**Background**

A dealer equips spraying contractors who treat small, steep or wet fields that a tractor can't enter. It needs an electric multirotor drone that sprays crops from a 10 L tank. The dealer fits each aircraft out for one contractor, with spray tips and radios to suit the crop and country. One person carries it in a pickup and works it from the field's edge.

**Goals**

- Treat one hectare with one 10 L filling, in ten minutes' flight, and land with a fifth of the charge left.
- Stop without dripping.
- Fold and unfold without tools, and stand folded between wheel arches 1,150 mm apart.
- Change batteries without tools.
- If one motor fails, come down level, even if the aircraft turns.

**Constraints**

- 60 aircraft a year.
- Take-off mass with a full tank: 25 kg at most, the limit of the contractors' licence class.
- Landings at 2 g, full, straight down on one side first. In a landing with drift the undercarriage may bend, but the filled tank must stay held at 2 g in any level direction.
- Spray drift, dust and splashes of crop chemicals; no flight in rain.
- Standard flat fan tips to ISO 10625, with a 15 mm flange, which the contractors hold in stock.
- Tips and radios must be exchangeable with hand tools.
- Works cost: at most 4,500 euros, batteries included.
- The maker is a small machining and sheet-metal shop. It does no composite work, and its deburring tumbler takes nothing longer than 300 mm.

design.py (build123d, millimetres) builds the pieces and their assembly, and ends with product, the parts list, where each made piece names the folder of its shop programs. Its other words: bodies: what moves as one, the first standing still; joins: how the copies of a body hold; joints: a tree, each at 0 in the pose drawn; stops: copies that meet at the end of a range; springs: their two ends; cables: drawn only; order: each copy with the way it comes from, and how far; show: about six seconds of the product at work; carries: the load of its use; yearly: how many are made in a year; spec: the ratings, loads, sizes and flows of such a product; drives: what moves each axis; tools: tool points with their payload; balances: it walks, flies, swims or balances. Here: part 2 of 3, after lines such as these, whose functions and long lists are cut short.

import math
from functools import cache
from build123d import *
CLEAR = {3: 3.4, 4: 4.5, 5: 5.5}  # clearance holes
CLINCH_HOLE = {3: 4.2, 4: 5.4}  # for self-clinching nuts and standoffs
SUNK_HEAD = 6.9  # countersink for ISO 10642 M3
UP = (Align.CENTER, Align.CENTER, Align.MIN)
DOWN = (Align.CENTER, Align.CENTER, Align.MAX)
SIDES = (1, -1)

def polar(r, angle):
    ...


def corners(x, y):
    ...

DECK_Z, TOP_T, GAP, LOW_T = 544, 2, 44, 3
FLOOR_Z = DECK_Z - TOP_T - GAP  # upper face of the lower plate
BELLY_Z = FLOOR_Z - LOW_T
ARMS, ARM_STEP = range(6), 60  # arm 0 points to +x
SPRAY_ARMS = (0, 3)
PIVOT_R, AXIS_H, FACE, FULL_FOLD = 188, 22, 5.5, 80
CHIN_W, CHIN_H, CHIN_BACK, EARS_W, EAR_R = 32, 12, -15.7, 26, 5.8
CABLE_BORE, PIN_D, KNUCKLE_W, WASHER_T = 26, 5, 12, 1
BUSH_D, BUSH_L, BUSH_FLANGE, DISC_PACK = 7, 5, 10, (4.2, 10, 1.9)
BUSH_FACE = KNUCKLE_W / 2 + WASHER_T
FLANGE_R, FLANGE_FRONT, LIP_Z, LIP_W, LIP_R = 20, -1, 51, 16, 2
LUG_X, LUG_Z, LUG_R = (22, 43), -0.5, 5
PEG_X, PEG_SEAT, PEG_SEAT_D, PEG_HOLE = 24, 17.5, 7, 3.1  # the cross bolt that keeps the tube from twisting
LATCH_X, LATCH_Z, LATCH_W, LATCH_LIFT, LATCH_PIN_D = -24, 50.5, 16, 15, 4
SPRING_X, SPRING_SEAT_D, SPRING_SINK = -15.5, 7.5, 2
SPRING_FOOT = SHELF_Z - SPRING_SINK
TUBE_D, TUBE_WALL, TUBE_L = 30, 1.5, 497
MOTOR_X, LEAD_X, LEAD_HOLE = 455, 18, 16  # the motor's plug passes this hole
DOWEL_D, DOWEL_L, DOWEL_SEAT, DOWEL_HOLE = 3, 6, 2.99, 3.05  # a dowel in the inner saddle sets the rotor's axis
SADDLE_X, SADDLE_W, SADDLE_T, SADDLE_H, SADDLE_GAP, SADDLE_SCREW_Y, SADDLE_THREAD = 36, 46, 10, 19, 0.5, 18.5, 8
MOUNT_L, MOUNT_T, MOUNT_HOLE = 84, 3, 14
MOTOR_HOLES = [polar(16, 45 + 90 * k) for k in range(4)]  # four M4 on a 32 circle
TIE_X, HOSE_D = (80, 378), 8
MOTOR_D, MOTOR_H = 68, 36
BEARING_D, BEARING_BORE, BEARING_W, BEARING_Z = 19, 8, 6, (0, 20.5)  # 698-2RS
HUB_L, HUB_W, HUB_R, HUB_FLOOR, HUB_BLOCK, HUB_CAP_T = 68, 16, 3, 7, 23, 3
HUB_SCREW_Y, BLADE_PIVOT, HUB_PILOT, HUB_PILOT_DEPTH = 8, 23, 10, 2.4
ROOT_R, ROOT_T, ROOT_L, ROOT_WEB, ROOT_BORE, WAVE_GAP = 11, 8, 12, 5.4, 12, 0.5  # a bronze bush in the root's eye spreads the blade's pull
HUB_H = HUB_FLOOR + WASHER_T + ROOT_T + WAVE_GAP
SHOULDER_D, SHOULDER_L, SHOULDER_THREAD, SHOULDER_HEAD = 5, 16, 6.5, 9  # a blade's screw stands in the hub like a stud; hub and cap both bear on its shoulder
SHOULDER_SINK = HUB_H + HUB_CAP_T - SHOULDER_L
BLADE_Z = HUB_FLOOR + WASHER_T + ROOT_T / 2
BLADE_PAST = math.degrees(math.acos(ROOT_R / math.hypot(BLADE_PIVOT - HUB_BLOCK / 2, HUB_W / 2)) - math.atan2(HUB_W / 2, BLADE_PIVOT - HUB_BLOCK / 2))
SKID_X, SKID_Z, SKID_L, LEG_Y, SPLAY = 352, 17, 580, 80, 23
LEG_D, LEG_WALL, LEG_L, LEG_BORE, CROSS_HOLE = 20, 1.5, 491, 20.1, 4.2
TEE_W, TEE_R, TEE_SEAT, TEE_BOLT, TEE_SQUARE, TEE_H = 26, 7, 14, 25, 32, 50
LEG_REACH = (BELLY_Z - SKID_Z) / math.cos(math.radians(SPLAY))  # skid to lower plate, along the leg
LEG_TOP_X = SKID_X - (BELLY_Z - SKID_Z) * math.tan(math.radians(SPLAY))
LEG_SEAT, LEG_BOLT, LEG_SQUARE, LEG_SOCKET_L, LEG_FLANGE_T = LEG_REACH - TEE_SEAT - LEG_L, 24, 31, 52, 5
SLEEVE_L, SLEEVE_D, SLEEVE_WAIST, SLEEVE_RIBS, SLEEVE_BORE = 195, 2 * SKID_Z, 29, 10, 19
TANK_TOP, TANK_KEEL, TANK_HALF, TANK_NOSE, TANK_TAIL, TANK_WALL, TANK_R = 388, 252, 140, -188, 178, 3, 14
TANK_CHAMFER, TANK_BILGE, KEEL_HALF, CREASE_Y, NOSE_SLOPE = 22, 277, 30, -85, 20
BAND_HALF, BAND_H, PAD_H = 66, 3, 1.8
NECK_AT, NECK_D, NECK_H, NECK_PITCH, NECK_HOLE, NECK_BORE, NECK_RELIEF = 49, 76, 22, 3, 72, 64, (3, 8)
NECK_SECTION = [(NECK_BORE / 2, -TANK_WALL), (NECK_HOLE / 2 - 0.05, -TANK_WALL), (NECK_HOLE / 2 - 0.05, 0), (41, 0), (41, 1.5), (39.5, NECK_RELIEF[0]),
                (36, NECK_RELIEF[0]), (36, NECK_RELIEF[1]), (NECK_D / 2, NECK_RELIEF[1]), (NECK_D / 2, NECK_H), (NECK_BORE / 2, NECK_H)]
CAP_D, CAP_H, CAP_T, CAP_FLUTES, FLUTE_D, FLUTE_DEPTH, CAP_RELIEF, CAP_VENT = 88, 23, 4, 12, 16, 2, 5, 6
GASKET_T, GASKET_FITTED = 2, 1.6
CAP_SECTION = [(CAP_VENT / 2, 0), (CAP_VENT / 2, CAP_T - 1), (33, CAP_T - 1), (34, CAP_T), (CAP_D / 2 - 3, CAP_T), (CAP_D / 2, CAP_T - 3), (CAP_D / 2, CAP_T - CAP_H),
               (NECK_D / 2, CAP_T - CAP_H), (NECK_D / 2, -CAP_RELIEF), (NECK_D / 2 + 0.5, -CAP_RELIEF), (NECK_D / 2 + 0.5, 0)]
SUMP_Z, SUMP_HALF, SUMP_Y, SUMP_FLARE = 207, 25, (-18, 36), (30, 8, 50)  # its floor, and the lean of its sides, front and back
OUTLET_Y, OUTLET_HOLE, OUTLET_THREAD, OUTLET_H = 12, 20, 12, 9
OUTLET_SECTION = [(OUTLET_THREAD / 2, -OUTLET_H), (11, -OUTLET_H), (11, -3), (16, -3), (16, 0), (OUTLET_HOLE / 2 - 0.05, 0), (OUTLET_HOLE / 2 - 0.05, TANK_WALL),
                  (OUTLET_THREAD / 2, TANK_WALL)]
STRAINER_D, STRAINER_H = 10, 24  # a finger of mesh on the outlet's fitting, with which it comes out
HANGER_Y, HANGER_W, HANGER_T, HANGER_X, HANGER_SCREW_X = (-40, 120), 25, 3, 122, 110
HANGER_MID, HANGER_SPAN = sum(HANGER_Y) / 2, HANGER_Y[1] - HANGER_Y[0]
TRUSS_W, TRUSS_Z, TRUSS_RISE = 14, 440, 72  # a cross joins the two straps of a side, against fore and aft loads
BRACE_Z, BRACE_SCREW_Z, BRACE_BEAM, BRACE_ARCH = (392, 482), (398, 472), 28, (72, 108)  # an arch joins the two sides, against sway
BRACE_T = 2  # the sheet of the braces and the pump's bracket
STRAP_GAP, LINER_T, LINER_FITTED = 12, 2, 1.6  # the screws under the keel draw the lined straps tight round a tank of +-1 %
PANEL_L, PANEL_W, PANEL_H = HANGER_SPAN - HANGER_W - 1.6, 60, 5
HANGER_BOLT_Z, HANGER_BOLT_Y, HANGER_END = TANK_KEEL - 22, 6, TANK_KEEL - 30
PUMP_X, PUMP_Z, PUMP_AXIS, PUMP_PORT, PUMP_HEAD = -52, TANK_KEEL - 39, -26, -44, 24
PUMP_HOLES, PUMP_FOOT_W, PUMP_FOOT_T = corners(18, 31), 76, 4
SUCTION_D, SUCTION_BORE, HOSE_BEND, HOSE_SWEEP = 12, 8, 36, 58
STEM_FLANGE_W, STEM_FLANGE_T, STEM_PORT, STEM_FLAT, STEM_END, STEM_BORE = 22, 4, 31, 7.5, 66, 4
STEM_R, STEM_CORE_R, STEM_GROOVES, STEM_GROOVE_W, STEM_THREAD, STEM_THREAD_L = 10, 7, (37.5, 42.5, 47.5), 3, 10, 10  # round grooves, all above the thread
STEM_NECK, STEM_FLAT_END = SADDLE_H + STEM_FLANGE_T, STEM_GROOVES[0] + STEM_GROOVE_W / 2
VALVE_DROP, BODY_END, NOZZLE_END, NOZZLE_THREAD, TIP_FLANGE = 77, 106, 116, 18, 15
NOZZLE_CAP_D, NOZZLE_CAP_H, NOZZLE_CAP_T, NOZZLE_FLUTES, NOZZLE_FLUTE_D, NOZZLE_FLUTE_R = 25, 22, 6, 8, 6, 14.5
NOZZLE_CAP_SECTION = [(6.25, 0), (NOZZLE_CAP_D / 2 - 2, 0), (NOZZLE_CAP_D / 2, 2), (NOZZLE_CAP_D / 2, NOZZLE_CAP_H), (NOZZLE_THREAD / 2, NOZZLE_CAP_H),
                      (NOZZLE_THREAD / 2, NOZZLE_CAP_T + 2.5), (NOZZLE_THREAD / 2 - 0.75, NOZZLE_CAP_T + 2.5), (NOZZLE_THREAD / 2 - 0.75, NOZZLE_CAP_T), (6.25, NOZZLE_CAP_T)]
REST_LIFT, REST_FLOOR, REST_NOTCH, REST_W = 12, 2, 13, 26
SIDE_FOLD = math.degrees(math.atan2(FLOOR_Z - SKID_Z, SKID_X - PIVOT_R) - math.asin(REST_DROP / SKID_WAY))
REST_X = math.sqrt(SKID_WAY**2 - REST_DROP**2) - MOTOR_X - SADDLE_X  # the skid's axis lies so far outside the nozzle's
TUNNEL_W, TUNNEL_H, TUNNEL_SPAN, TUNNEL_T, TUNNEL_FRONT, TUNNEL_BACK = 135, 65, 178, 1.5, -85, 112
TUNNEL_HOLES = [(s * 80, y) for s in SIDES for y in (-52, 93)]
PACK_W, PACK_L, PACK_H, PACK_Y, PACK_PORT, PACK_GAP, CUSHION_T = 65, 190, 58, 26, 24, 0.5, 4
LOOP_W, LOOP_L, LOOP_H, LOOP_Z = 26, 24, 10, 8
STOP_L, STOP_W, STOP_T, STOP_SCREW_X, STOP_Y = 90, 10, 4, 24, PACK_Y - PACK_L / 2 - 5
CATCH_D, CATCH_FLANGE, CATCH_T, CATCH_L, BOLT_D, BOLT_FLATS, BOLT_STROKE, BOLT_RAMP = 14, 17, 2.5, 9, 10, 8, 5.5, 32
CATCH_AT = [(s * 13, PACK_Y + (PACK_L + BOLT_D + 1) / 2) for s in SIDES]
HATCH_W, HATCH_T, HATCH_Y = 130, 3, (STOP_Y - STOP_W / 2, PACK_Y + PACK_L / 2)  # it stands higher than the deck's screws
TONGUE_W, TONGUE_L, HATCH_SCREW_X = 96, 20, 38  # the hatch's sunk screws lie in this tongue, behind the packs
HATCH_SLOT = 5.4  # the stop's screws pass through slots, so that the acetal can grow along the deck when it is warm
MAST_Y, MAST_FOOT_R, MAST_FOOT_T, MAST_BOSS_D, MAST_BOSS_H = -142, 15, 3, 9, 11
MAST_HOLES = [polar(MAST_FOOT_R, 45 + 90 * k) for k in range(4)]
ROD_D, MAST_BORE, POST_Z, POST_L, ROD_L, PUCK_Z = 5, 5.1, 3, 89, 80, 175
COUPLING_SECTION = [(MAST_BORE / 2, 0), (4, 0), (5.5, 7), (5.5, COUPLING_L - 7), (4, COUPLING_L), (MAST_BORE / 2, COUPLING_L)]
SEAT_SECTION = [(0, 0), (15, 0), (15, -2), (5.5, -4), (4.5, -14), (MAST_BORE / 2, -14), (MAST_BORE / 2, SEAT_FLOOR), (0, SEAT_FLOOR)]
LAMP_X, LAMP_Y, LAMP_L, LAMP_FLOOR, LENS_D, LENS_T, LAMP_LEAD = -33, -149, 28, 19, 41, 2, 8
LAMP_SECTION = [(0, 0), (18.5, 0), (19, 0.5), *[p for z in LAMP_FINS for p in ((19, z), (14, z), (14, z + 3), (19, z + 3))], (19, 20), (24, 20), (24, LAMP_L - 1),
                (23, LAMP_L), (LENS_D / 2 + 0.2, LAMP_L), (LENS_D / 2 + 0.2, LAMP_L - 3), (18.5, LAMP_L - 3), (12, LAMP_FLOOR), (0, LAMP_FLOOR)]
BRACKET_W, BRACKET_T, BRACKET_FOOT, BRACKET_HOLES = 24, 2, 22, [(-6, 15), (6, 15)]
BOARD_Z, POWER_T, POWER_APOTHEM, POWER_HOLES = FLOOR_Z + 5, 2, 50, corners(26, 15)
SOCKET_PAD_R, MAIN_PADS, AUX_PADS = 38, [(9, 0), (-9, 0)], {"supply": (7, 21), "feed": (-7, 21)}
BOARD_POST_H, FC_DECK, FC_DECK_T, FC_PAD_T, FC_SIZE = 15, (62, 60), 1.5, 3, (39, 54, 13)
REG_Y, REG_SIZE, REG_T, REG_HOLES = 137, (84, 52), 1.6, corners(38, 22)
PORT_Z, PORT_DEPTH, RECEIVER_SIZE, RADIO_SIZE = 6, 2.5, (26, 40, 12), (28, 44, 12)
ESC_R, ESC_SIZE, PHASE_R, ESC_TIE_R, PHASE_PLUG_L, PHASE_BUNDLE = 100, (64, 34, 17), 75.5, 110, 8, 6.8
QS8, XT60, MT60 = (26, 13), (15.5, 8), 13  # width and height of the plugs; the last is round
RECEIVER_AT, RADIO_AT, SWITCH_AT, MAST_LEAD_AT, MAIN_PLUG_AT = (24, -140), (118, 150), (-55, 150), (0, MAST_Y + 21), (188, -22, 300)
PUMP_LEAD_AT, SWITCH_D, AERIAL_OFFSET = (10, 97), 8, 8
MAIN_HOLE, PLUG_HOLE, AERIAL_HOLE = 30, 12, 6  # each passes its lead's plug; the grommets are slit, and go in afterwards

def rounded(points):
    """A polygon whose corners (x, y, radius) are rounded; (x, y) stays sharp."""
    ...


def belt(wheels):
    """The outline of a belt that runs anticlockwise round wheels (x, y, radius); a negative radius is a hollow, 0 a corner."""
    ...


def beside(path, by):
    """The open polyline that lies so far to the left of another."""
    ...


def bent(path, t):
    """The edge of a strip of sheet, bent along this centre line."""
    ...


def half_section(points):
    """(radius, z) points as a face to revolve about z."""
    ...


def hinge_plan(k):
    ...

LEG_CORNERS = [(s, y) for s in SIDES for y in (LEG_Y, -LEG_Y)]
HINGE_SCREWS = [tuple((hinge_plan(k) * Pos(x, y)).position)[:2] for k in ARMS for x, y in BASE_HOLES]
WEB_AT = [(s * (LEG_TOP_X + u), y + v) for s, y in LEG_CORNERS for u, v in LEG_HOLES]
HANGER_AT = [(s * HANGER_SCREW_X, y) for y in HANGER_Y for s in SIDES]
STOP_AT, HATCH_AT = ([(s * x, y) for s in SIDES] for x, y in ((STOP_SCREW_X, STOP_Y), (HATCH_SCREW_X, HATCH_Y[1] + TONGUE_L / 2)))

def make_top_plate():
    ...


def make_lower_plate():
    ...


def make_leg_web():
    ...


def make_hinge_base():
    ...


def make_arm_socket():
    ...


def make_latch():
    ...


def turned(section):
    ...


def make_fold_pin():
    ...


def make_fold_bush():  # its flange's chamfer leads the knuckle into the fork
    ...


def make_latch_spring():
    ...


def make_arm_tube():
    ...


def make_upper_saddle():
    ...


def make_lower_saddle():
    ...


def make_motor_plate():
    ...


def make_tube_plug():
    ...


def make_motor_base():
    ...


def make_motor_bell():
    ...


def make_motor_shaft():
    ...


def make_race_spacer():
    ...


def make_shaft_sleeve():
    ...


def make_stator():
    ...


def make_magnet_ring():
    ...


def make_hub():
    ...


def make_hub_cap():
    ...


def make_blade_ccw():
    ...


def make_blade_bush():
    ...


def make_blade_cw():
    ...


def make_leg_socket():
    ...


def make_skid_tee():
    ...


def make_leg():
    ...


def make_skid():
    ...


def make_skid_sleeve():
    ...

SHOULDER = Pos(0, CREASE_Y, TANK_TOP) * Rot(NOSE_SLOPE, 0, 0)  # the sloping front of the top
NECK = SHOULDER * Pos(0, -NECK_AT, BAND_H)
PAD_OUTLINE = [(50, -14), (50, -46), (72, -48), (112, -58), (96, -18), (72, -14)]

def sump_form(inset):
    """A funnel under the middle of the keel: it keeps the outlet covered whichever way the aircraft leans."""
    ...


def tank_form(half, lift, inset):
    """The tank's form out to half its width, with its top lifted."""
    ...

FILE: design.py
@cache
def tank_body(inset):
    """The tank's outside (inset 0) or its room."""
    main, band, sump = tank_form(TANK_HALF, 0, inset), tank_form(BAND_HALF, BAND_H, inset), sump_form(inset)
    slope = inset * math.tan(math.pi / 8)  # how far a 45 degree flank draws back
    with BuildPart() as body:
        add(main)
        add(band)
        add(sump)
        for s in SIDES:
            with BuildSketch(Plane(SHOULDER).offset(-inset)) as pad_foot:  # a raised pad on each side of the neck
                add(rounded([(s * x, y, 5) for x, y in PAD_OUTLINE[::s]]))
                if inset:
                    offset(amount=-slope)
            extrude(pad_foot.sketch, amount=PAD_H, taper=45)
            extrude(pad_foot.sketch, amount=-6)
            with BuildSketch(Plane((s * (TANK_HALF - inset), HANGER_MID, (TANK_TOP + TANK_KEEL) / 2), (0, 1, 0), (s, 0, 0))):
                RectangleRounded(PANEL_L - 2 * slope, PANEL_W - 2 * slope, 10 - slope)  # this panel keeps the tank from sliding in its straps
            extrude(amount=PANEL_H, taper=45)
    return body.part


def make_tank():
    outside, room = tank_body(0), tank_body(TANK_WALL)
    with BuildPart() as tank:
        add(outside)
        add(room, mode=Mode.SUBTRACT)
        with Locations((0, OUTLET_Y, SUMP_Z)):
            Cylinder(OUTLET_HOLE / 2, 4 * TANK_WALL, mode=Mode.SUBTRACT)
        with Locations(NECK):
            Cylinder(NECK_HOLE / 2, 4 * TANK_WALL, mode=Mode.SUBTRACT)
    return tank.part


def make_tank_neck():
    return turned(NECK_SECTION)


def make_tank_cap():
    with BuildPart() as cap:
        revolve(half_section(CAP_SECTION), Axis.Z)
        with PolarLocations(CAP_D / 2 + FLUTE_D / 2 - FLUTE_DEPTH, CAP_FLUTES):
            Hole(FLUTE_D / 2)
    return cap.part


def make_cap_gasket():
    return ring(NECK_BORE - 2, NECK_D + 1.2, GASKET_T)


def make_tank_outlet():
    return turned(OUTLET_SECTION)


def make_vent_valve():  # its duckbill lets air in as the tank empties; its umbrella holds the slosh, and lifts when the tank warms
    top, r = CAP_SECTION[1][1], CAP_VENT / 2
    return turned([(1.25, top + 1), (r + 1.5, top + 1), (r + 1.5, top), (r, top), (r, 0), (r + 0.6, 0), (r - 0.4, -1.5), (1, -8), (0.25, -8), (1.25, -1.5)])


BILGE_SLOPE = (TANK_BILGE - TANK_KEEL) / (TANK_HALF - KEEL_HALF)
GIRTH = [(HANGER_X + 4, TANK_TOP - TANK_CHAMFER + TANK_HALF - HANGER_X - 4), (TANK_HALF, TANK_TOP - TANK_CHAMFER), (TANK_HALF, TANK_BILGE), (KEEL_HALF, TANK_KEEL)]
STRAP = beside(GIRTH, LINER_FITTED)  # the strap's inner face
HANGER_PATH = beside([(HANGER_SCREW_X - 9, BELLY_Z - HANGER_T), (HANGER_X, BELLY_Z - HANGER_T), (HANGER_X, sum(STRAP[0]) - HANGER_X), *STRAP[1:3],
                      (STRAP_GAP / 2, STRAP[3][1] - (STRAP[3][0] - STRAP_GAP / 2) * BILGE_SLOPE), (STRAP_GAP / 2, HANGER_END)], HANGER_T / 2)
TRUSS_HALF = (HANGER_SPAN - HANGER_W) / 2
TRUSS_ANGLE = math.degrees(math.atan2(TRUSS_RISE / 2, TRUSS_HALF))
BRACE_PATH = [(s * (HANGER_X - BRACE_T / 2), z) for s in (-1, 1) for z in (BRACE_T / 2, HANGER_W)[::s]]
PUMP_LEG_X = -STRAP_GAP / 2 - HANGER_T - BRACE_T / 2
PUMP_BRACKET_PATH = [(PUMP_X - 28, PUMP_Z + BRACE_T / 2), (PUMP_LEG_X, PUMP_Z + BRACE_T / 2), (PUMP_LEG_X, HANGER_BOLT_Z + 7)]
TUNNEL_PATH = [(s * x, z) for s in SIDES for x, z in [(TUNNEL_SPAN / 2, TUNNEL_T / 2), ((TUNNEL_W - TUNNEL_T) / 2, TUNNEL_T / 2),
                                                      ((TUNNEL_W - TUNNEL_T) / 2, TUNNEL_H - TUNNEL_T / 2)][::s]]
LAMP_BRACKET_PATH = [(BRACKET_FOOT, BRACKET_T / 2), (BRACKET_T / 2, BRACKET_T / 2), (BRACKET_T / 2, AXIS_H + 13)]


def truss_cross():
    """The cross between a hanger's straps, in (y, z)."""
    with BuildSketch() as cross:
        with Locations((0, TRUSS_Z)):
            for s in SIDES:
                Rectangle(2 * HANGER_SPAN, TRUSS_W, rotation=s * TRUSS_ANGLE)
            Rectangle(2 * TRUSS_HALF, 2 * TRUSS_RISE, mode=Mode.INTERSECT)
        fillet(cross.vertices().filter_by(lambda v: abs(v.X) < TRUSS_HALF / 2), 4)
    return cross.sketch


def make_tank_hanger():  # one side's halves of both straps; two hangers are drawn together under the keel
    straps, cross = [s * HANGER_SPAN / 2 for s in SIDES], truss_cross()
    with BuildPart() as hanger:
        for y in straps:
            extrude(Plane.XZ.offset(y) * bent(HANGER_PATH, HANGER_T), amount=HANGER_W / 2, both=True)
        extrude(Plane.YZ.offset(HANGER_X) * cross, amount=HANGER_T, dir=(1, 0, 0))
        with Locations(*[(HANGER_SCREW_X, y, BELLY_Z) for y in straps]):
            Hole(CLEAR[5] / 2, HANGER_T)
        with Locations(*[Plane.YZ * Pos(y + s * HANGER_BOLT_Y, HANGER_BOLT_Z) for y in straps for s in SIDES], *[Plane.YZ * Pos(y, z) for y in straps for z in BRACE_SCREW_Z]):
            Hole(CLEAR[4] / 2)
    return hanger.part


def brace_arch():
    """The opening under a brace, in (x, height)."""
    half = [(BRACE_ARCH[1], BRACE_Z[0] - 1), (BRACE_ARCH[0], BRACE_Z[1] - BRACE_BEAM, 20)]
    return rounded(half + [(-x, *rest) for x, *rest in half[::-1]])


def make_tank_brace():
    with BuildPart() as brace:
        extrude(Plane.XZ.offset(-BRACE_Z[0]) * bent(BRACE_PATH, BRACE_T), amount=BRACE_Z[1] - BRACE_Z[0], dir=(0, 1, 0))
        extrude(brace_arch(), amount=BRACE_T, mode=Mode.SUBTRACT)
        with Locations(*[Plane.YZ * Pos(height, HANGER_W / 2) for height in BRACE_SCREW_Z]):
            Hole(CLEAR[4] / 2)
    return brace.part


def make_strap_liner():
    with BuildPart() as liner:
        extrude(Plane.XZ * bent(beside(GIRTH, LINER_FITTED - LINER_T / 2), LINER_T), amount=HANGER_W / 2, both=True)
    return liner.part


def make_pump_bracket():
    with BuildPart() as bracket:
        extrude(Plane.XZ * bent(PUMP_BRACKET_PATH, BRACE_T), amount=PUMP_FOOT_W / 2, both=True)
        with Locations(*[(PUMP_X + x, y, PUMP_Z) for x, y in PUMP_HOLES]):
            Hole(CLINCH_HOLE[4] / 2)
        with Locations(*[Plane.YZ * Pos(s * HANGER_BOLT_Y, HANGER_BOLT_Z) for s in SIDES]):
            Hole(CLEAR[4] / 2)
    return bracket.part


# ================================================================ Pump, hose and nozzles
PUMP = Pos(PUMP_X, HANGER_Y[1], PUMP_Z)
PUMP_SHAFT = Pos(0, 0, PUMP_AXIS) * Rot(0, 90, 0)
PUMP_ROTOR_SECTION = [(0, -24), (3, -24), (3, 14), (12, 14), (12, 44), (3, 44), (3, 60), (0, 60)]
FITTING_L, OUTLET_FITTING_L, FITTING_SOCKET = 20, 42, 12
OUTLET_GRIP, PORT_GRIP, BODY_GRIP, TEE_GRIP = OUTLET_H + TANK_WALL, 6, STEM_THREAD_L - 1, 8  # lengths of the fittings' threads
HOSE_TOP = SUMP_Z - OUTLET_H - OUTLET_FITTING_L
HOSE_INLET = (PUMP_X + PUMP_PORT, HANGER_Y[1] - PUMP_HEAD - 18, PUMP_Z + PUMP_AXIS)


def make_pump():
    with BuildPart() as pump:
        Box(52, PUMP_FOOT_W, PUMP_FOOT_T, align=DOWN)
        with Locations(*PUMP_HOLES):
            Hole(CLEAR[4] / 2)
        with BuildSketch(Plane(PUMP_SHAFT).offset(-62)):  # diaphragm head
            RectangleRounded(51, 2 * PUMP_HEAD, 8)
        extrude(amount=42)
        with Locations(PUMP_SHAFT * Pos(0, 0, -20)):  # motor and controller
            Cylinder(23, 81, align=UP)
        revolve(PUMP_SHAFT * half_section([(0, -24.1), (3.04, -24.1), (3.04, -16), (14, -16), (14, 4), (12.5, 4), (12.5, 46), (3.04, 46), (3.04, 62), (0, 62)]),
                Axis(PUMP_SHAFT), mode=Mode.SUBTRACT)
        with Locations(Pos(PUMP_PORT, -PUMP_HEAD, PUMP_AXIS) * Rot(90, 0, 0)):  # push-in inlet for 12 mm hose
            Cylinder(10, 18, align=UP)
            with Locations((0, 0, 18)):
                CounterBoreHole(SUCTION_BORE / 2, SUCTION_D / 2, FITTING_SOCKET, 18 + 2 * PUMP_HEAD)
        with Locations(Pos(PUMP_PORT, PUMP_HEAD, PUMP_AXIS) * Rot(-90, 0, 0)):  # outlet, M10 x 1
            Hole(10 / 2, 9)
    return pump.part


def make_pump_rotor():
    with BuildPart() as rotor:
        revolve(half_section(PUMP_ROTOR_SECTION), Axis.Z)
        with Locations((2, 0, -8)):  # the eccentric that works the diaphragm
            Cylinder(9, 8)
    return rotor.part


def push_fitting(thread, thread_l, hose, bore, body, length):
    """A straight push-in fitting; its thread points to -z."""
    with BuildPart() as fitting:
        with BuildSketch():
            RegularPolygon(body / 2, 6, major_radius=False)
        extrude(amount=6)
        Cylinder(body / 2 - 0.5, length - 3, align=UP)
        Cylinder(body / 2 - 1.5, length, align=UP)
        Cylinder(thread / 2, thread_l, align=DOWN)
        with Locations((0, 0, length)):
            CounterBoreHole(bore / 2, hose / 2, FITTING_SOCKET, length + thread_l)
    return fitting.part


def make_outlet_fitting():
    body = push_fitting(OUTLET_THREAD, OUTLET_GRIP, SUCTION_D, SUCTION_BORE, 24, OUTLET_FITTING_L)
    with BuildPart() as fitting:
        add(body)
        with Locations((0, 0, -OUTLET_GRIP)):
            Cylinder(STRAINER_D / 2, STRAINER_H, align=DOWN)
            Cylinder(SUCTION_BORE / 2, STRAINER_H - 1.5, align=DOWN, mode=Mode.SUBTRACT)
            with PolarLocations(STRAINER_D / 2, 8):
                Box(4, 1.5, STRAINER_H - 3, align=DOWN, mode=Mode.SUBTRACT)
    return fitting.part


def make_hose_tee():
    with BuildPart() as tee:
        Cylinder(7, 16, align=UP)
        Cylinder(10 / 2, TEE_GRIP, align=DOWN)
        with Locations(Pos(0, 0, 16) * Rot(0, 90, 0)):
            Cylinder(7.5, 44)
        with Locations((0, 0, 16)):
            Cylinder(3, 16 + TEE_GRIP, align=DOWN, mode=Mode.SUBTRACT)
        with Locations(*[Pos(s * 22, 0, 16) * Rot(0, s * 90, 0) for s in SIDES]):
            CounterBoreHole(2.8, HOSE_D / 2, FITTING_SOCKET, 23)
    return tee.part


def make_suction_hose():
    start, end = Vector(0, OUTLET_Y, HOSE_TOP + FITTING_SOCKET), Vector(*HOSE_INLET) + (0, FITTING_SOCKET, 0)
    with BuildPart() as hose:
        with BuildLine() as way:
            low = HOSE_TOP - HOSE_BEND - 2
            FilletPolyline(start, (0, OUTLET_Y, low), (-HOSE_SWEEP, OUTLET_Y, low), (end.X, OUTLET_Y, end.Z), end, radius=HOSE_BEND)
        with BuildSketch(Plane(start)):
            Circle(SUCTION_D / 2)
            Circle(SUCTION_BORE / 2, mode=Mode.SUBTRACT)
        sweep(path=way.wire())
    return hose.part


def make_nozzle_stem():
    with BuildPart() as stem:
        with BuildSketch(Plane.XY.offset(-SADDLE_H)):
            RectangleRounded(STEM_FLANGE_W, SADDLE_W, 3)
        extrude(amount=-STEM_FLANGE_T)
        with Locations((0, 0, -STEM_NECK)):
            Cylinder(STEM_R, STEM_END - STEM_NECK, align=DOWN)
        with BuildSketch(Plane.XZ):
            with Locations(*[(STEM_CORE_R + STEM_GROOVE_W, -z - STEM_GROOVE_W / 2) for z in STEM_GROOVES]):
                SlotOverall(2 * STEM_GROOVE_W, STEM_GROOVE_W)
        revolve(axis=Axis.Z, mode=Mode.SUBTRACT)
        with Locations((-STEM_FLAT, 0, -STEM_NECK)):
            Box(STEM_R, 2 * STEM_R, STEM_FLAT_END - STEM_NECK, align=(Align.MAX, Align.CENTER, Align.MAX), mode=Mode.SUBTRACT)
        with Locations(Pos(-STEM_FLAT, 0, -STEM_PORT) * Rot(0, -90, 0)):  # M6 port for the hose fitting
            CounterBoreHole(5 / 2, 6 / 2, 6.5, 9)
        with Locations(Pos(0, 0, -STEM_END) * Rot(180, 0, 0)):  # M10 x 1 for the nozzle body
            CounterBoreHole(STEM_BORE / 2, STEM_THREAD / 2, STEM_THREAD_L, STEM_END - STEM_PORT)
        with Locations(*[(0, s * SADDLE_SCREW_Y) for s in SIDES]):
            Hole(CLEAR[3] / 2)
    return stem.part


def make_nozzle_body():
    with BuildPart() as body:
        revolve(half_section([(2, BODY_GRIP - STEM_END), (5, BODY_GRIP - STEM_END), (5, -STEM_END), (NOZZLE_THREAD / 2, -STEM_END), (NOZZLE_THREAD / 2, -BODY_END),
                              (2, -BODY_END)]), Axis.Z)
        valve = Pos(0, 0, -VALVE_DROP) * Rot(0, -90, 0)  # diaphragm check valve under its screw cap: opens at 0.7 bar, shuts when the pump stops
        revolve(valve * half_section([(0, 4), (8, 4), (8, 12), (13, 12), (13, 24, 2), (9, 30, 2), (0, 30)]), Axis(valve))
        with Locations(valve * Pos(0, 0, 12)):
            with PolarLocations(14, 10):
                Cylinder(2, 16, align=UP, mode=Mode.SUBTRACT)
    return body.part


def make_spray_tip():  # flat fan, ISO 10625 size 02, with the usual 15 mm flange
    seat = NOZZLE_CAP_T
    with BuildPart() as tip:
        revolve(half_section([(0.55, 0.5), (5, 0.5), (6.1, 1.5), (6.1, seat), (TIP_FLANGE / 2, seat), (TIP_FLANGE / 2, seat + 2.3), (2, seat + 2.3), (2, 3.5), (0.55, 2)]), Axis.Z)
        Box(14, 1.2, 3, mode=Mode.SUBTRACT)
    return tip.part


def make_nozzle_cap():
    with BuildPart() as cap:
        revolve(half_section(NOZZLE_CAP_SECTION), Axis.Z)
        with PolarLocations(NOZZLE_FLUTE_R, NOZZLE_FLUTES, 180 / NOZZLE_FLUTES):
            Hole(NOZZLE_FLUTE_D / 2)
    return cap.part


def make_nozzle_rest():  # origin on the skid's axis, z towards the nozzle
    with BuildPart() as rest:
        with BuildSketch(Plane.XZ):
            Rectangle(REST_W, LEG_D / 2 + REST_LIFT, align=(Align.CENTER, Align.MIN))
            Circle(LEG_D / 2, mode=Mode.SUBTRACT)
        extrude(amount=REST_W / 2, both=True)
        with Locations((0, 0, LEG_D / 2 + REST_FLOOR)):  # the notch runs right across, as the tip swings out of it
            Box(2 * REST_W, REST_NOTCH, REST_LIFT, align=UP, mode=Mode.SUBTRACT)
    return rest.part


def flat_tie(width, thick, leads):
    """A tie round a flat bar, which lies from x = 0 to thick, and the leads (y, diameter) on it."""
    wheels = [(0, width / 2, 0), (0, -width / 2, 0), (thick, -width / 2, 0), *[(thick + d / 2, y, d / 2) for y, d in leads], (thick, width / 2, 0)]
    with BuildPart() as tie:
        with BuildSketch():
            for more, mode in ((1.2, Mode.ADD), (0, Mode.SUBTRACT)):
                add(belt([(x, y, r + more) for x, y, r in wheels]), mode=mode)
        extrude(amount=2.4, both=True)
    return tie.part


def cable_tie(bar, lead):
    """A tie round a bar and the hose or lead that lies at its -y side."""
    drop = -(bar + lead) / 2
    with BuildPart() as tie:
        with BuildSketch():
            add(belt([(0, 0, bar / 2 + 1.2), (0, drop, lead / 2 + 1.2)]))
            add(belt([(0, 0, bar / 2), (0, drop, lead / 2)]), mode=Mode.SUBTRACT)
            with Locations((0, drop - lead / 2 - 2.2)):
                Rectangle(5, 3.5)
        extrude(amount=2.4, both=True)
    return tie.part


# ================================================================ Tunnel, mast, lamp
def make_battery_tunnel():
    with BuildPart() as tunnel:
        extrude(Plane.XZ.offset(-TUNNEL_FRONT) * bent(TUNNEL_PATH, TUNNEL_T), amount=TUNNEL_BACK - TUNNEL_FRONT, dir=(0, 1, 0))
        with Locations(*TUNNEL_HOLES):
            Hole(CLEAR[4] / 2)
    return tunnel.part


def pad(width, length, t, r):
    with BuildPart() as sheet:
        with BuildSketch():
            RectangleRounded(width, length, r)
        extrude(amount=t)
    return sheet.part


def make_hatch():
    with BuildPart() as hatch:
        with BuildSketch():
            with Locations((0, HATCH_Y[0])):
                RectangleRounded(HATCH_W, HATCH_Y[1] - HATCH_Y[0], 10, align=(Align.CENTER, Align.MIN))
            with Locations((0, HATCH_Y[1])):
                RectangleRounded(TONGUE_W, 2 * TONGUE_L, 6)
            with Locations(*STOP_AT):
                SlotOverall(HATCH_SLOT, CLEAR[3], rotation=90, mode=Mode.SUBTRACT)
        extrude(amount=HATCH_T)
        with Locations(*CATCH_AT):
            Hole(CATCH_FLANGE / 2 + 0.5)
        with Locations(*[(x, y, HATCH_T) for x, y in HATCH_AT]):
            CounterSinkHole(CLEAR[3] / 2, SUNK_HEAD / 2, counter_sink_angle=90)
    return hatch.part


def make_battery():
    case = cased((PACK_W, PACK_L, PACK_H), 4)
    with BuildPart() as pack:
        with BuildSketch(Plane.XY.offset(LOOP_Z)):  # a loop of webbing to pull it by
            with Locations((0, PACK_L / 2)):
                RectangleRounded(LOOP_W, 2 * LOOP_L, 10)
                RectangleRounded(LOOP_W - 3, 2 * LOOP_L - 3, 8.5, mode=Mode.SUBTRACT)
        extrude(amount=LOOP_H)
        add(case)
        extrude(Pos(0, PACK_L / 2, PACK_PORT) * Rot(0, 0, 90) * keyed(*QS8, 1), amount=-10, mode=Mode.SUBTRACT)
    return pack.part


def make_battery_cushion():  # faced with PTFE tape; the packs slide under it and squeeze it by a third
    return pad(TUNNEL_W - 35, 40, CUSHION_T, 5)


def make_battery_stop():
    with BuildPart() as stop:
        with BuildSketch():
            RectangleRounded(STOP_L, STOP_W, 2)
        extrude(amount=STOP_T)
        with Locations(*[(s * STOP_SCREW_X, 0) for s in SIDES]):
            Hole(CLEAR[3] / 2)
    return stop.part


def bolt_section(play):
    with BuildSketch() as section:
        Circle(BOLT_D / 2 + play)
        Rectangle(BOLT_FLATS + 2 * play, 2 * BOLT_D, mode=Mode.INTERSECT)
    return section.sketch


def make_catch_body():
    guide, collar_room = bolt_section(0.05), BOLT_D / 2 + 0.55
    with BuildPart() as body:
        revolve(half_section([(0, -CATCH_L), (CATCH_D / 2, -CATCH_L), (CATCH_D / 2, 0), (CATCH_FLANGE / 2, 0), (CATCH_FLANGE / 2, CATCH_T - 0.5), (CATCH_FLANGE / 2 - 0.5, CATCH_T),
                              (0, CATCH_T)]), Axis.Z)
        Cylinder(collar_room, BOLT_STROKE + 1.5, align=DOWN, mode=Mode.SUBTRACT)
        extrude(guide, amount=CATCH_T, mode=Mode.SUBTRACT)
    return body.part


def make_catch_bolt():  # square to the pack, and bevelled behind, where a pack on its way in presses it down
    section = bolt_section(0)
    with BuildPart() as bolt:
        extrude(section, amount=CATCH_T + BOLT_STROKE)
        Cylinder(BOLT_D / 2 + 0.5, 1.5, align=DOWN)
        with Locations(Pos(0, BOLT_D / 2, CATCH_T) * Rot(-BOLT_RAMP, 0, 0)):
            Box(2 * BOLT_D, 4 * BOLT_D, BOLT_D, align=UP, mode=Mode.SUBTRACT)
    return bolt.part


def make_mast_foot():
    with BuildPart() as foot:
        with BuildSketch():
            add(belt([wheel for k in range(4) for wheel in ((*polar(12.5, 90 * k), -4.2), (*MAST_HOLES[k], 3.6))]))
        extrude(amount=MAST_FOOT_T)
        Cylinder(MAST_BOSS_D / 2, MAST_BOSS_H, align=UP)
        with Locations((0, 0, MAST_BOSS_H)):
            Hole(MAST_BORE / 2, MAST_BOSS_H - POST_Z)
        with Locations(*MAST_HOLES):
            Hole(CLEAR[3] / 2)
    return foot.part


def rod(d, length):
    with BuildPart() as bar:
        Cylinder(d / 2, length, align=UP)
    return bar.part


def make_mast_post():
    return rod(ROD_D, POST_L)


def make_mast_coupling():
    return turned(COUPLING_SECTION)


def make_mast_rod():
    return rod(ROD_D, ROD_L)


def make_antenna_seat():
    return turned(SEAT_SECTION)


def make_lamp_housing():
    with BuildPart() as housing:
        revolve(half_section(LAMP_SECTION), Axis.Z)
        Cylinder(4 / 2, 9, align=UP, mode=Mode.SUBTRACT)
        with Locations((0, LAMP_LEAD)):
            Hole(3.5 / 2)
    return housing.part


def make_lamp_lens():
    return rod(LENS_D, LENS_T)


def make_lamp_bracket():
    with BuildPart() as bracket:
        extrude(Plane.YZ * bent(LAMP_BRACKET_PATH, BRACKET_T), amount=BRACKET_W / 2, both=True)
        with Locations(*BRACKET_HOLES):
            Hole(CLEAR[3] / 2)
        with Locations(Plane.XZ * Pos(0, AXIS_H), Plane.XZ * Pos(0, AXIS_H + LAMP_LEAD)):
            Hole(CLEAR[4] / 2)
    return bracket.part


# ================================================================ Electronics
POWER_OUTLINE = [polar(POWER_APOTHEM / math.cos(math.radians(ARM_STEP / 2)), ARM_STEP * k) for k in ARMS]


def make_power_board():
    with BuildPart() as board:
        extrude(rounded(POWER_OUTLINE), amount=POWER_T)
        with Locations(*POWER_HOLES):
            Hole(3.2 / 2)
        with Locations(*MAIN_PADS):
            Hole(4.4 / 2)
        with Locations(*[(x + s * 3, y) for x, y in AUX_PADS.values() for s in SIDES]):
            Hole(1.75 / 2)
        with PolarLocations(SOCKET_PAD_R, len(ARMS), ARM_STEP / 2):
            with Locations((0, 3.6), (0, -3.6)):  # XT60 pins
                Hole(2.7 / 2)
    return board.part


def make_regulator_board():
    with BuildPart() as board:
        Box(*REG_SIZE, REG_T, align=UP)
        with Locations(*REG_HOLES):
            Hole(3.2 / 2)
    return board.part


def make_controller_deck():
    with BuildPart() as deck:
        with BuildSketch():
            RectangleRounded(*FC_DECK, 8)
        extrude(amount=FC_DECK_T)
        with Locations(*POWER_HOLES):
            Hole(CLEAR[3] / 2)
    return deck.part


def make_damping_pad():
    return pad(FC_SIZE[0] - 3, FC_SIZE[1] - 4, FC_PAD_T, 3)


def cased(size, r, ports=()):
    """A bought unit in a case with rounded edges, and a latching socket at each port (x, y) of its sides."""
    with BuildPart() as unit:
        Box(*size, align=UP)
        fillet(unit.edges().filter_by(Axis.Z), r)
        chamfer(unit.faces().sort_by(Axis.Z)[-1].edges(), r / 3)
        for x, y in ports:
            with Locations((x, y, PORT_Z)):
                Box(2 * PORT_DEPTH, 2 * PORT_DEPTH, 4, mode=Mode.SUBTRACT)
    return unit.part


def keyed_round(less):
    """The section of the round phase plug, keyed by a flat, and so much smaller all round."""
    with BuildSketch() as section:
        Circle(MT60 / 2 - less)
        with Locations((MT60 / 2 - 1.5 - less, 0)):
            Rectangle(MT60, MT60, align=(Align.MIN, Align.CENTER), mode=Mode.SUBTRACT)
    return section.sketch


def make_speed_controller():
    socket = keyed_round(1)
    with BuildPart() as esc:
        Box(*ESC_SIZE, align=UP)
        fillet(esc.edges().filter_by(Axis.Z), 3)
        with Locations((MT60 + 3, 0, ESC_SIZE[2])):
            with GridLocations(0, 4.5, 1, 6):  # cooling fins
                Box(ESC_SIZE[0], 2.5, 3, align=DOWN, mode=Mode.SUBTRACT)
        extrude(Pos(PHASE_R - ESC_R, 0, ESC_SIZE[2]) * socket, amount=-7, mode=Mode.SUBTRACT)
    return esc.part


def make_phase_plug():
    grip, nose = keyed_round(0), keyed_round(0.98)
    with BuildPart() as plug:
        extrude(grip, amount=PHASE_PLUG_L)
        extrude(nose, amount=-7)
    return plug.part


def keyed(width, height, less):
    """The section of a plug that lies along x, keyed by two cut corners, and so much smaller all round."""
    return Plane.YZ * rounded([(less - width / 2, less), (width / 2 - 2.5 - less / 2, less), (width / 2 - less, 2.5 + less / 2), (width / 2 - less, height - 2.5 - less / 2),
                               (width / 2 - 2.5 - less / 2, height - less), (less - width / 2, height - less)])


def keyed_plug(width, height, length, socket=0, nose=0):
    """A housing with a socket in its far end or a nose before its near one."""
    with BuildPart() as plug:
        extrude(keyed(width, height, 0), amount=length)
        if socket:
            extrude(Pos(length, 0, 0) * keyed(width, height, 1), amount=-socket, mode=Mode.SUBTRACT)
        if nose:
            extrude(keyed(width, height, 0.98), amount=-nose)
    return plug.part


def make_board_post():
    with BuildPart() as post:
        with BuildSketch():
            RegularPolygon(5.5 / 2, 6, major_radius=False)
        extrude(amount=BOARD_POST_H)
        Cylinder(3 / 2, 6, align=DOWN)
        with Locations((0, 0, BOARD_POST_H)):
            Hole(3 / 2, 7)
    return post.part


def make_switch():
    with BuildPart() as switch:
        revolve(half_section([(0, -14), (SWITCH_D / 2, -14), (SWITCH_D / 2, 0), (5.5, 0), (5.5, 1), (5, 1.5), (2.8, 1.5), (2.8, 3), (0, 3)]), Axis.Z)
        with Locations((-1.5, 0, -14), (1.5, 0, -14)):
            Box(0.5, 2, 5, align=DOWN)
    return switch.part


def panel_nut(d, flats, height):
    with BuildPart() as nut:
        with BuildSketch():
            RegularPolygon(flats / 2, 6, major_radius=False)
        extrude(amount=height)
        Hole(d / 2)
    return nut.part


def grommet(hole, bore, wall, ways=((0, 0),)):
    """A rubber grommet in a wall that lies from z = 0 up; it is pushed in from above, by its tapered lip."""
    with BuildPart() as rubber:
        revolve(half_section([(0, -1.2), (hole / 2, -1.2), (hole / 2 + 0.7, 0), (hole / 2, 0), (hole / 2, wall), (hole / 2 + 1.5, wall), (hole / 2 + 1.5, wall + 1.2),
                              (0, wall + 1.2)]), Axis.Z)
        with Locations(*ways):
            Hole(bore / 2)
    return rubber.part


# ================================================================ Standard parts
def ring(bore, outside, height):
    with BuildPart() as piece:
        Cylinder(outside / 2, height, align=UP)
        Hole(bore / 2)
    return piece.part


def screw(d, length, head, key, shoulder=()):
    """A socket screw: head is the outline of its head; shoulder is (diameter, length) of a plain part under it."""
    neck = [(shoulder[0] / 2, 0), (shoulder[0] / 2, -shoulder[1]), (d / 2, -shoulder[1])] if shoulder else [(d / 2, 0)]
    height = head[-1][1]
    with BuildPart() as piece:
        revolve(half_section([(0, -length), (0.38 * d, -length), (d / 2, 0.12 * d - length), *neck[::-1], *head, (0, height)]), Axis.Z)
        with BuildSketch(Plane.XY.offset(height)):
            RegularPolygon(key / 2, 6, major_radius=False)
        extrude(amount=-0.55 * height, mode=Mode.SUBTRACT)
    return piece.part


@cache
def button(d, length):  # ISO 7380
    return screw(d, length, [(0.95 * d, 0), (0.95 * d, 0.08 * d), (0.8 * d, 0.33 * d), (0.42 * d, 0.55 * d)], {3: 2, 4: 2.5, 5: 3}[d])


@cache
def cap_screw(d, length):  # ISO 4762
    r = {3: 2.75, 4: 3.5}[d]
    return screw(d, length, [(r, 0), (r, 0.9 * d), (0.9 * r, d)], {3: 2.5, 4: 3}[d])


@cache
def lock_nut(d):  # ISO 10511
    flats, hexagon, height = {3: (5.5, 2.4, 4), 4: (7, 3.2, 5), 5: (8, 4.7, 6.2)}[d]
    with BuildPart() as nut:
        with BuildSketch():
            RegularPolygon(flats / 2, 6, major_radius=False)
        extrude(amount=hexagon)
        with Locations((0, 0, hexagon)):
            Cone(0.47 * flats, 0.4 * flats, height - hexagon, align=UP)
        Hole(d / 2)
    return nut.part


@cache
def clinch_nut(d):
    body, height = {3: (6.3, 1.5), 4: (7.9, 2)}[d]
    return turned([(d / 2, -0.9), (CLINCH_HOLE[d] / 2, -0.9), (CLINCH_HOLE[d] / 2, 0), (body / 2, 0), (body / 2, height), (d / 2, height)])


def dowel(d, length):  # ISO 2338
    return turned([(0, 0), (0.4 * d, 0), (d / 2, 0.1 * d), (d / 2, length - 0.1 * d), (0.4 * d, length), (0, length)])

def sunk_screw(d, length):  # ISO 10642
    with BuildPart() as piece:
        revolve(half_section([(0, -length), (0.38 * d, -length), (d / 2, 0.12 * d - length), (d / 2, -0.62 * d), (1.12 * d, 0), (0, 0)]), Axis.Z)
        with BuildSketch():
            RegularPolygon(d / 3, 6, major_radius=False)
        extrude(amount=-0.4 * d, mode=Mode.SUBTRACT)
    return piece.part


# ================================================================ Places
FLIP = Rot(180, 0, 0)
TO_Y, FROM_Y, TO_X, FROM_X = Rot(-90, 0, 0), Rot(90, 0, 0), Rot(0, 90, 0), Rot(0, -90, 0)  # turn z onto +y, -y, +x, -x
FOLD = [SIDE_FOLD if k in SPRAY_ARMS else FULL_FOLD for k in ARMS]
HINGE = [Pos(0, 0, FLOOR_Z) * hinge_plan(k) for k in ARMS]
LATCH = [at * Pos(LATCH_X, 0, LATCH_Z) for at in HINGE]
ARM = [at * Rot(0, fold, 0) for at, fold in zip(HINGE, FOLD)]
MOUNT = [at * Pos(MOTOR_X, 0, AXIS_H) for at in ARM]
MOTOR = [at * Pos(0, 0, SADDLE_H + MOUNT_T) for at in MOUNT]
ROTOR = [at * Rot(0, 0, parked) for at, parked in zip(MOTOR, (0, 0, 0, 0, 4, 0))]
HUB = [at * Pos(0, 0, MOTOR_H) for at in ROTOR]
PIVOT = [[at * Pos(0, s * BLADE_PIVOT) for s in SIDES] for at in HUB]
BLADE = [[at * Pos(0, 0, BLADE_Z) * Rot(0, 0, 180 + s * BLADE_PAST) for at, s in zip(pair, SIDES)] for pair in PIVOT]
NOZZLE = [MOUNT[k] * Pos(SADDLE_X, 0, 0) for k in SPRAY_ARMS]
REST = [at * Pos(REST_X, 0, -NOZZLE_END - REST_LIFT - LEG_D / 2) for at in NOZZLE]
CLAMP_SCREWS = [(k, x, y) for k in ARMS for x, y in corners(SADDLE_X, SADDLE_SCREW_Y)]
STEM_SCREWS = [(k, x, y) for k, x, y in CLAMP_SCREWS if k in SPRAY_ARMS and x > 0]
SADDLE_SCREWS = [spot for spot in CLAMP_SCREWS if spot not in STEM_SCREWS]
LEG_TOP = [Pos(s * LEG_TOP_X, y, BELLY_Z) * Rot(0, 0, 90 - 90 * s) for s, y in LEG_CORNERS]
TEE = [Pos(s * SKID_X, y, SKID_Z) * Rot(0, 0, 90 - 90 * s) * Rot(0, -SPLAY, 0) for s, y in LEG_CORNERS]
SKID = [Pos(s * SKID_X, 0, SKID_Z) * Rot(0, -s * SPLAY, 0) * TO_Y * Rot(0, 0, 90) for s in SIDES]
# Cross bolts: z leads from the middle of the block to the head.
GEAR_BOLTS = [at * way for at in TEE for way in (TO_X, Pos(0, 0, TEE_BOLT) * TO_Y, Pos(0, 0, LEG_REACH - LEG_BOLT) * TO_Y)]
STRAP_BOLTS = [Pos(0, y + s * HANGER_BOLT_Y, HANGER_BOLT_Z) for y in HANGER_Y for s in SIDES]
CAP = NECK * Pos(0, 0, NECK_H + GASKET_FITTED)
HANGER = [Pos(0, HANGER_MID, 0) * Rot(0, 0, 90 - 90 * s) for s in SIDES]
BRACE_BOLTS = [at * Pos(HANGER_X, s * HANGER_SPAN / 2, z) for at in HANGER for s in SIDES for z in BRACE_SCREW_Z]
OUTLET = Pos(0, OUTLET_Y, SUMP_Z)
TEE_PORT = PUMP * Pos(PUMP_PORT, PUMP_HEAD, PUMP_AXIS) * TO_Y
MAST = Pos(0, MAST_Y, DECK_Z)
LAMP = Pos(LAMP_X, LAMP_Y, FLOOR_Z + AXIS_H) * FROM_Y
BAY = [Rot(0, 0, ARM_STEP * k + ARM_STEP / 2) for k in ARMS]
SPOKE = [Rot(0, 0, ARM_STEP * k) for k in ARMS]
BOARD_TOP = BOARD_Z + POWER_T
FC_DECK_Z = BOARD_TOP + BOARD_POST_H
FC_Z = FC_DECK_Z + FC_DECK_T + FC_PAD_T
RADIO = Rot(0, 0, RADIO_AT[1]) * Pos(RADIO_AT[0], 0, FLOOR_Z)
MAIN_PLUG = Pos(*MAIN_PLUG_AT) * Rot(0, 0, -115) * Pos(0, 0, -QS8[1] / 2)
PACK_Z, PLUG_L, PLUG_PULL = DECK_Z + HATCH_T, 24, 15
PACK = [Pos(s * (PACK_W + PACK_GAP) / 2, PACK_Y, PACK_Z) for s in SIDES]
POWER_PLUG = [MAIN_PLUG, *[at * Pos(0, PACK_L / 2, PACK_PORT) * Rot(0, 0, 90) for at in PACK]]
PHASE_PLUG = [at * Pos(PHASE_R, 0, FLOOR_Z + ESC_SIZE[2]) for at in SPOKE]
CATCH = [Pos(x, y, DECK_Z) for x, y in CATCH_AT]
# The main leads are tied to two limbs of the right hanger's cross; z runs up the limb.
LEAD_TIE = [Pos(HANGER_X, HANGER_MID, TRUSS_Z) * Rot(TRUSS_ANGLE - 90, 0, 0) * Pos(0, 0, s * 48) for s in (-1, 1)]

if __name__ == "__main__":
    leg_web, hinge_base, arm_socket, latch, fold_pin, spring = make_leg_web(), make_hinge_base(), make_arm_socket(), make_latch(), make_fold_pin(), make_latch_spring()
    arm_tube, upper_saddle, lower_saddle, motor_plate, tube_plug = make_arm_tube(), make_upper_saddle(), make_lower_saddle(), make_motor_plate(), make_tube_plug()
    motor_base, bell, shaft, race_spacer, shaft_sleeve = make_motor_base(), make_motor_bell(), make_motor_shaft(), make_race_spacer(), make_shaft_sleeve()
    stator, magnet_ring, hub, hub_cap, blade_ccw, blade_cw = make_stator(), make_magnet_ring(), make_hub(), make_hub_cap(), make_blade_ccw(), make_blade_cw()
    leg_socket, skid_tee, leg, skid, sleeve, hanger = make_leg_socket(), make_skid_tee(), make_leg(), make_skid(), make_skid_sleeve(), make_tank_hanger()
    stem, nozzle_body, tip, nozzle_cap, tie = make_nozzle_stem(), make_nozzle_body(), make_spray_tip(), make_nozzle_cap(), cable_tie(TUBE_D, HOSE_D)
    nozzle_rest = make_nozzle_rest()
    esc, board_post, pack, catch_body, catch_bolt = make_speed_controller(), make_board_post(), make_battery(), make_catch_body(), make_catch_bolt()
    fold_bush, disc_pack, blade_bush, brace, liner = make_fold_bush(), ring(*DISC_PACK), make_blade_bush(), make_tank_brace(), make_strap_liner()
    washer, wave_washer, tip_gasket = ring(5.3, 10, WASHER_T), ring(5.3, 10, WAVE_GAP), ring(5, TIP_FLANGE, 2)
    inner_race, outer_race = ring(BEARING_BORE, 11.5, BEARING_W), ring(12, BEARING_D, BEARING_W)
    latch_pin, saddle_dowel, thin_nut, catch_nut = dowel(LATCH_PIN_D, LATCH_W), dowel(DOWEL_D, DOWEL_L), panel_nut(4, 7, 2), panel_nut(CATCH_D, 19, 4)
    blade_screw = screw(4, SHOULDER_L + SHOULDER_THREAD, [(SHOULDER_HEAD / 2, 0), (SHOULDER_HEAD / 2, 2.6), (SHOULDER_HEAD / 2 - 0.4, 3)], 3, shoulder=(SHOULDER_D - 0.03, SHOULDER_L))
    standoff, aerial_grommet, hatch_screw = ring(3, CLINCH_HOLE[3], 8), grommet(AERIAL_HOLE, 2.2, LOW_T), sunk_screw(3, 8)
    tube_bush = turned([(4.3, 0), (LEAD_HOLE / 2 + 1, 0), (LEAD_HOLE / 2 + 1, 1.2), (LEAD_HOLE / 2, 1.2), (LEAD_HOLE / 2, 5.5), (6, 5.5), (4.3, 3)])
    esc_socket, esc_plug, phase_plug = keyed_plug(*XT60, 18, socket=7), keyed_plug(*XT60, 9, nose=7), make_phase_plug()
    power_plug, nozzle_fitting = keyed_plug(*QS8, PLUG_L, nose=10), push_fitting(6, PORT_GRIP, HOSE_D, 3.5, 13, FITTING_L)
    lead_tie, esc_tie = flat_tie(TRUSS_W, HANGER_T, [(-3, 6), (3, 6)]), flat_tie(ESC_SIZE[1], LOW_T + ESC_SIZE[2], [(0, PHASE_BUNDLE)])
    assembly = Compound(children=[
        Pos(0, 0, BELLY_Z) * make_lower_plate(),  # Lower plate-1
        Pos(0, 0, DECK_Z - TOP_T) * make_top_plate(),  # Top plate-1
        *[at * Pos(0, 0, LOW_T) * leg_web for at in LEG_TOP],  # Leg web
        *[Pos(x, y, DECK_Z) * button(4, 8) for x, y in HINGE_SCREWS + WEB_AT],  # Top screw
        *[Pos(x, y, BELLY_Z) * FLIP * button(4, 10) for x, y in HINGE_SCREWS],  # Lower screw
        *[at * hinge_base for at in HINGE],  # Hinge base
        *[at * Pos(0, -BUSH_FACE, 0) * TO_Y * fold_pin for at in HINGE],  # Fold pin
        *[at * Pos(0, EARS_W / 2, 0) * TO_Y * disc_pack for at in HINGE],  # Disc spring pack
        *[at * Pos(0, EARS_W / 2 + DISC_PACK[2], 0) * TO_Y * lock_nut(4) for at in HINGE],  # Pin nut
        *[at * way * Pos(0, 0, KNUCKLE_W / 2) * fold_bush for at in ARM for way in (TO_Y, FROM_Y)],  # Fold bush
        *[at * latch for at in LATCH],  # Latch
        *[at * Pos(0, -LATCH_W / 2, 0) * TO_Y * latch_pin for at in LATCH],  # Latch pin
        *[at * Pos(LATCH_X + SPRING_X, 0, SPRING_FOOT) * spring for at in HINGE],  # Latch spring
        *[at * arm_socket for at in ARM],  # Arm socket
        *[at * Pos(x, -KNUCKLE_W / 2, LUG_Z) * FROM_Y * cap_screw(4, 12) for at in ARM for x in LUG_X],  # Socket screw
        *[at * Pos(PEG_X, -PEG_SEAT, AXIS_H) * FROM_Y * cap_screw(3, 40) for at in ARM],  # Cross bolt
        *[at * Pos(PEG_X, PEG_SEAT, AXIS_H) * TO_Y * lock_nut(3) for at in ARM],  # Cross nut
        *[at * Pos(FLANGE_FRONT, 0, AXIS_H) * arm_tube for at in ARM],  # Arm tube
        *[at * Pos(FLANGE_FRONT + TUBE_L, 0, AXIS_H) * TO_X * tube_plug for at in ARM],  # Tube plug
        *[at * Pos(LEAD_X, 0, -TUBE_D / 2 - 1.2) * tube_bush for at in MOUNT],  # Tube bush
        *[at * Pos(s * SADDLE_X, 0, 0) * Plane.YZ.location * upper_saddle for at in MOUNT for s in SIDES],  # Upper saddle
        *[at * Pos(s * SADDLE_X, 0, 0) * FLIP * Plane.YZ.location * lower_saddle for at in MOUNT for s in SIDES],  # Lower saddle
        *[at * Pos(-SADDLE_X, 0, SADDLE_H - DOWEL_L) * saddle_dowel for at in MOUNT],  # Saddle dowel
        *[at * Pos(0, 0, SADDLE_H) * motor_plate for at in MOUNT],  # Motor plate
        *[MOTOR[k] * Pos(x, y) * cap_screw(3, 40) for k, x, y in SADDLE_SCREWS],  # Saddle screw
        *[at * motor_base for at in MOTOR],  # Motor base
        *[at * Pos(x, y, -MOUNT_T) * FLIP * button(4, 10) for at in MOTOR for x, y in MOTOR_HOLES],  # Motor screw
        *[at * stator for at in MOTOR],  # Stator
        *[at * Pos(0, 0, z) * outer_race for at in MOTOR for z in BEARING_Z],  # Bearing outer ring
        *[at * Pos(0, 0, z) * inner_race for at in MOTOR for z in BEARING_Z],  # Bearing inner ring
        *[at * Pos(0, 0, BEARING_W) * race_spacer for at in MOTOR],  # Race spacer
        *[at * Pos(0, 0, BEARING_W) * shaft_sleeve for at in MOTOR],  # Shaft sleeve
        *[at * bell for at in ROTOR],  # Motor bell
        *[at * magnet_ring for at in MOTOR],  # Magnet ring
        *[at * shaft for at in MOTOR],  # Motor shaft
        *[at * FLIP * washer for at in MOTOR],  # Shaft washer
        *[at * Pos(0, 0, -WASHER_T) * FLIP * button(5, 8) for at in MOTOR],  # Shaft screw
        *[at * hub for at in HUB],  # Hub
        *[at * Pos(0, 0, HUB_H) * hub_cap for at in HUB],  # Hub cap
        *[at * Pos(0, s * HUB_SCREW_Y, HUB_H + HUB_CAP_T) * button(3, 25) for at in HUB for s in SIDES],  # Hub screw
        *[at * Pos(0, 0, SHOULDER_SINK) * FLIP * blade_screw for pair in PIVOT for at in pair],  # Blade screw
        *[at * Pos(0, 0, HUB_H + HUB_CAP_T) * lock_nut(4) for pair in PIVOT for at in pair],  # Blade nut
        *[at * Pos(0, 0, -ROOT_T / 2) * blade_bush for pair in BLADE for at in pair],  # Blade bush
        *[at * Pos(0, 0, HUB_FLOOR) * washer for pair in PIVOT for at in pair],  # Blade washer
        *[at * Pos(0, 0, HUB_H - WAVE_GAP) * wave_washer for pair in PIVOT for at in pair],  # Wave washer
        *[at * blade_cw for pair in BLADE[0::2] for at in pair],  # Blade CW
        *[at * blade_ccw for pair in BLADE[1::2] for at in pair],  # Blade CCW
        *[at * leg_socket for at in LEG_TOP],  # Leg socket
        *[Pos(x, y, BELLY_Z - LEG_FLANGE_T) * FLIP * button(4, 16) for x, y in WEB_AT],  # Leg socket screw
        *[at * Pos(0, 0, TEE_SEAT) * leg for at in TEE],  # Leg
        *[at * skid_tee for at in TEE],  # Skid tee
        *[at * skid for at in SKID],  # Skid
        *[at * Pos(0, 0, TEE_W / 2) * button(4, 32) for at in GEAR_BOLTS],  # Gear bolt
        *[at * Pos(0, 0, -TEE_W / 2) * FLIP * lock_nut(4) for at in GEAR_BOLTS],  # Gear nut
        *[at * way * Pos(0, 0, SKID_L / 2 - SLEEVE_L) * sleeve for at in SKID for way in (Pos(), FLIP)],  # Skid sleeve
        Pos() * make_tank(),  # Tank-1
        NECK * make_tank_neck(),  # Tank neck-1
        CAP * make_tank_cap(),  # Tank cap-1
        CAP * Pos(0, 0, -GASKET_T) * make_cap_gasket(),  # Cap gasket-1
        CAP * make_vent_valve(),  # Vent valve-1
        OUTLET * make_tank_outlet(),  # Tank outlet-1
        OUTLET * Pos(0, 0, -OUTLET_H) * FLIP * make_outlet_fitting(),  # Outlet fitting-1
        Pos() * make_suction_hose(),  # Suction hose-1
        *[at * hanger for at in HANGER],  # Tank hanger
        *[at * Pos(0, s * HANGER_SPAN / 2, 0) * liner for at in HANGER for s in SIDES],  # Strap liner
        *[at * Pos(0, (HANGER_SPAN + HANGER_W) / 2, 0) * FROM_Y * brace for at in HANGER],  # Tank brace
        *[at * Pos(-BRACE_T, 0, 0) * FROM_X * button(4, 12) for at in BRACE_BOLTS],  # Brace screw
        *[at * Pos(HANGER_T, 0, 0) * TO_X * lock_nut(4) for at in BRACE_BOLTS],  # Brace nut
        *[Pos(x, y, FLOOR_Z) * button(5, 16) for x, y in HANGER_AT],  # Hanger screw
        *[Pos(x, y, BELLY_Z - HANGER_T) * FLIP * lock_nut(5) for x, y in HANGER_AT],  # Hanger nut
        *[at * Pos(-STRAP_GAP / 2 - HANGER_T - BRACE_T * (k // 2), 0, 0) * FROM_X * button(4, 30) for k, at in enumerate(STRAP_BOLTS)],  # Strap screw
        *[at * Pos(-STRAP_GAP / 2, 0, 0) * TO_X * thin_nut for at in STRAP_BOLTS],  # Strap back nut
        *[at * Pos(STRAP_GAP / 2 + HANGER_T, 0, 0) * TO_X * lock_nut(4) for at in STRAP_BOLTS],  # Strap nut
        Pos(0, HANGER_Y[1], 0) * make_pump_bracket(),  # Pump bracket-1
        *[PUMP * Pos(x, y, BRACE_T) * clinch_nut(4) for x, y in PUMP_HOLES],  # Pump nut
        *[PUMP * Pos(x, y, -PUMP_FOOT_T) * FLIP * button(4, 10) for x, y in PUMP_HOLES],  # Pump screw
        PUMP * make_pump(),  # Pump-1
        PUMP * PUMP_SHAFT * make_pump_rotor(),  # Pump rotor-1
        TEE_PORT * make_hose_tee(),  # Hose tee-1
        *[at * stem for at in NOZZLE],  # Nozzle stem
        *[MOTOR[k] * Pos(x, y) * cap_screw(3, 50) for k, x, y in STEM_SCREWS],  # Stem screw
        *[MOUNT[k] * Pos(x, y, -STEM_NECK) * FLIP * lock_nut(3) for k, x, y in STEM_SCREWS],  # Stem nut
        *[at * Pos(-STEM_FLAT, 0, -STEM_PORT) * FROM_X * nozzle_fitting for at in NOZZLE],  # Nozzle fitting
        *[at * nozzle_body for at in NOZZLE],  # Nozzle body
        *[at * Pos(0, 0, -BODY_END - 2) * tip_gasket for at in NOZZLE],  # Tip gasket
        *[at * Pos(0, 0, -NOZZLE_END) * tip for at in NOZZLE],  # Spray tip
        *[at * Pos(0, 0, -NOZZLE_END) * nozzle_cap for at in NOZZLE],  # Nozzle cap
        *[at * nozzle_rest for at in REST],  # Nozzle rest
        *[ARM[k] * Pos(x, 0, AXIS_H) * Plane.YZ.location * tie for k in SPRAY_ARMS for x in TIE_X],  # Hose tie
        Pos(0, 0, DECK_Z) * make_battery_tunnel(),  # Battery tunnel-1
        *[Pos(x, y, DECK_Z - TOP_T) * FLIP * clinch_nut(4) for x, y in TUNNEL_HOLES],  # Tunnel nut
        *[Pos(x, y, DECK_Z + TUNNEL_T) * button(4, 8) for x, y in TUNNEL_HOLES],  # Tunnel screw
        Pos(0, 0, DECK_Z) * make_hatch(),  # Hatch-1
        Pos(0, STOP_Y, PACK_Z) * make_battery_stop(),  # Battery stop-1
        *[Pos(x, y, DECK_Z - TOP_T) * FLIP * clinch_nut(3) for x, y in STOP_AT + HATCH_AT],  # Stop nut
        *[Pos(x, y, PACK_Z + STOP_T) * button(3, 12) for x, y in STOP_AT],  # Stop screw
        *[Pos(x, y, PACK_Z - 0.1) * hatch_screw for x, y in HATCH_AT],  # Hatch screw
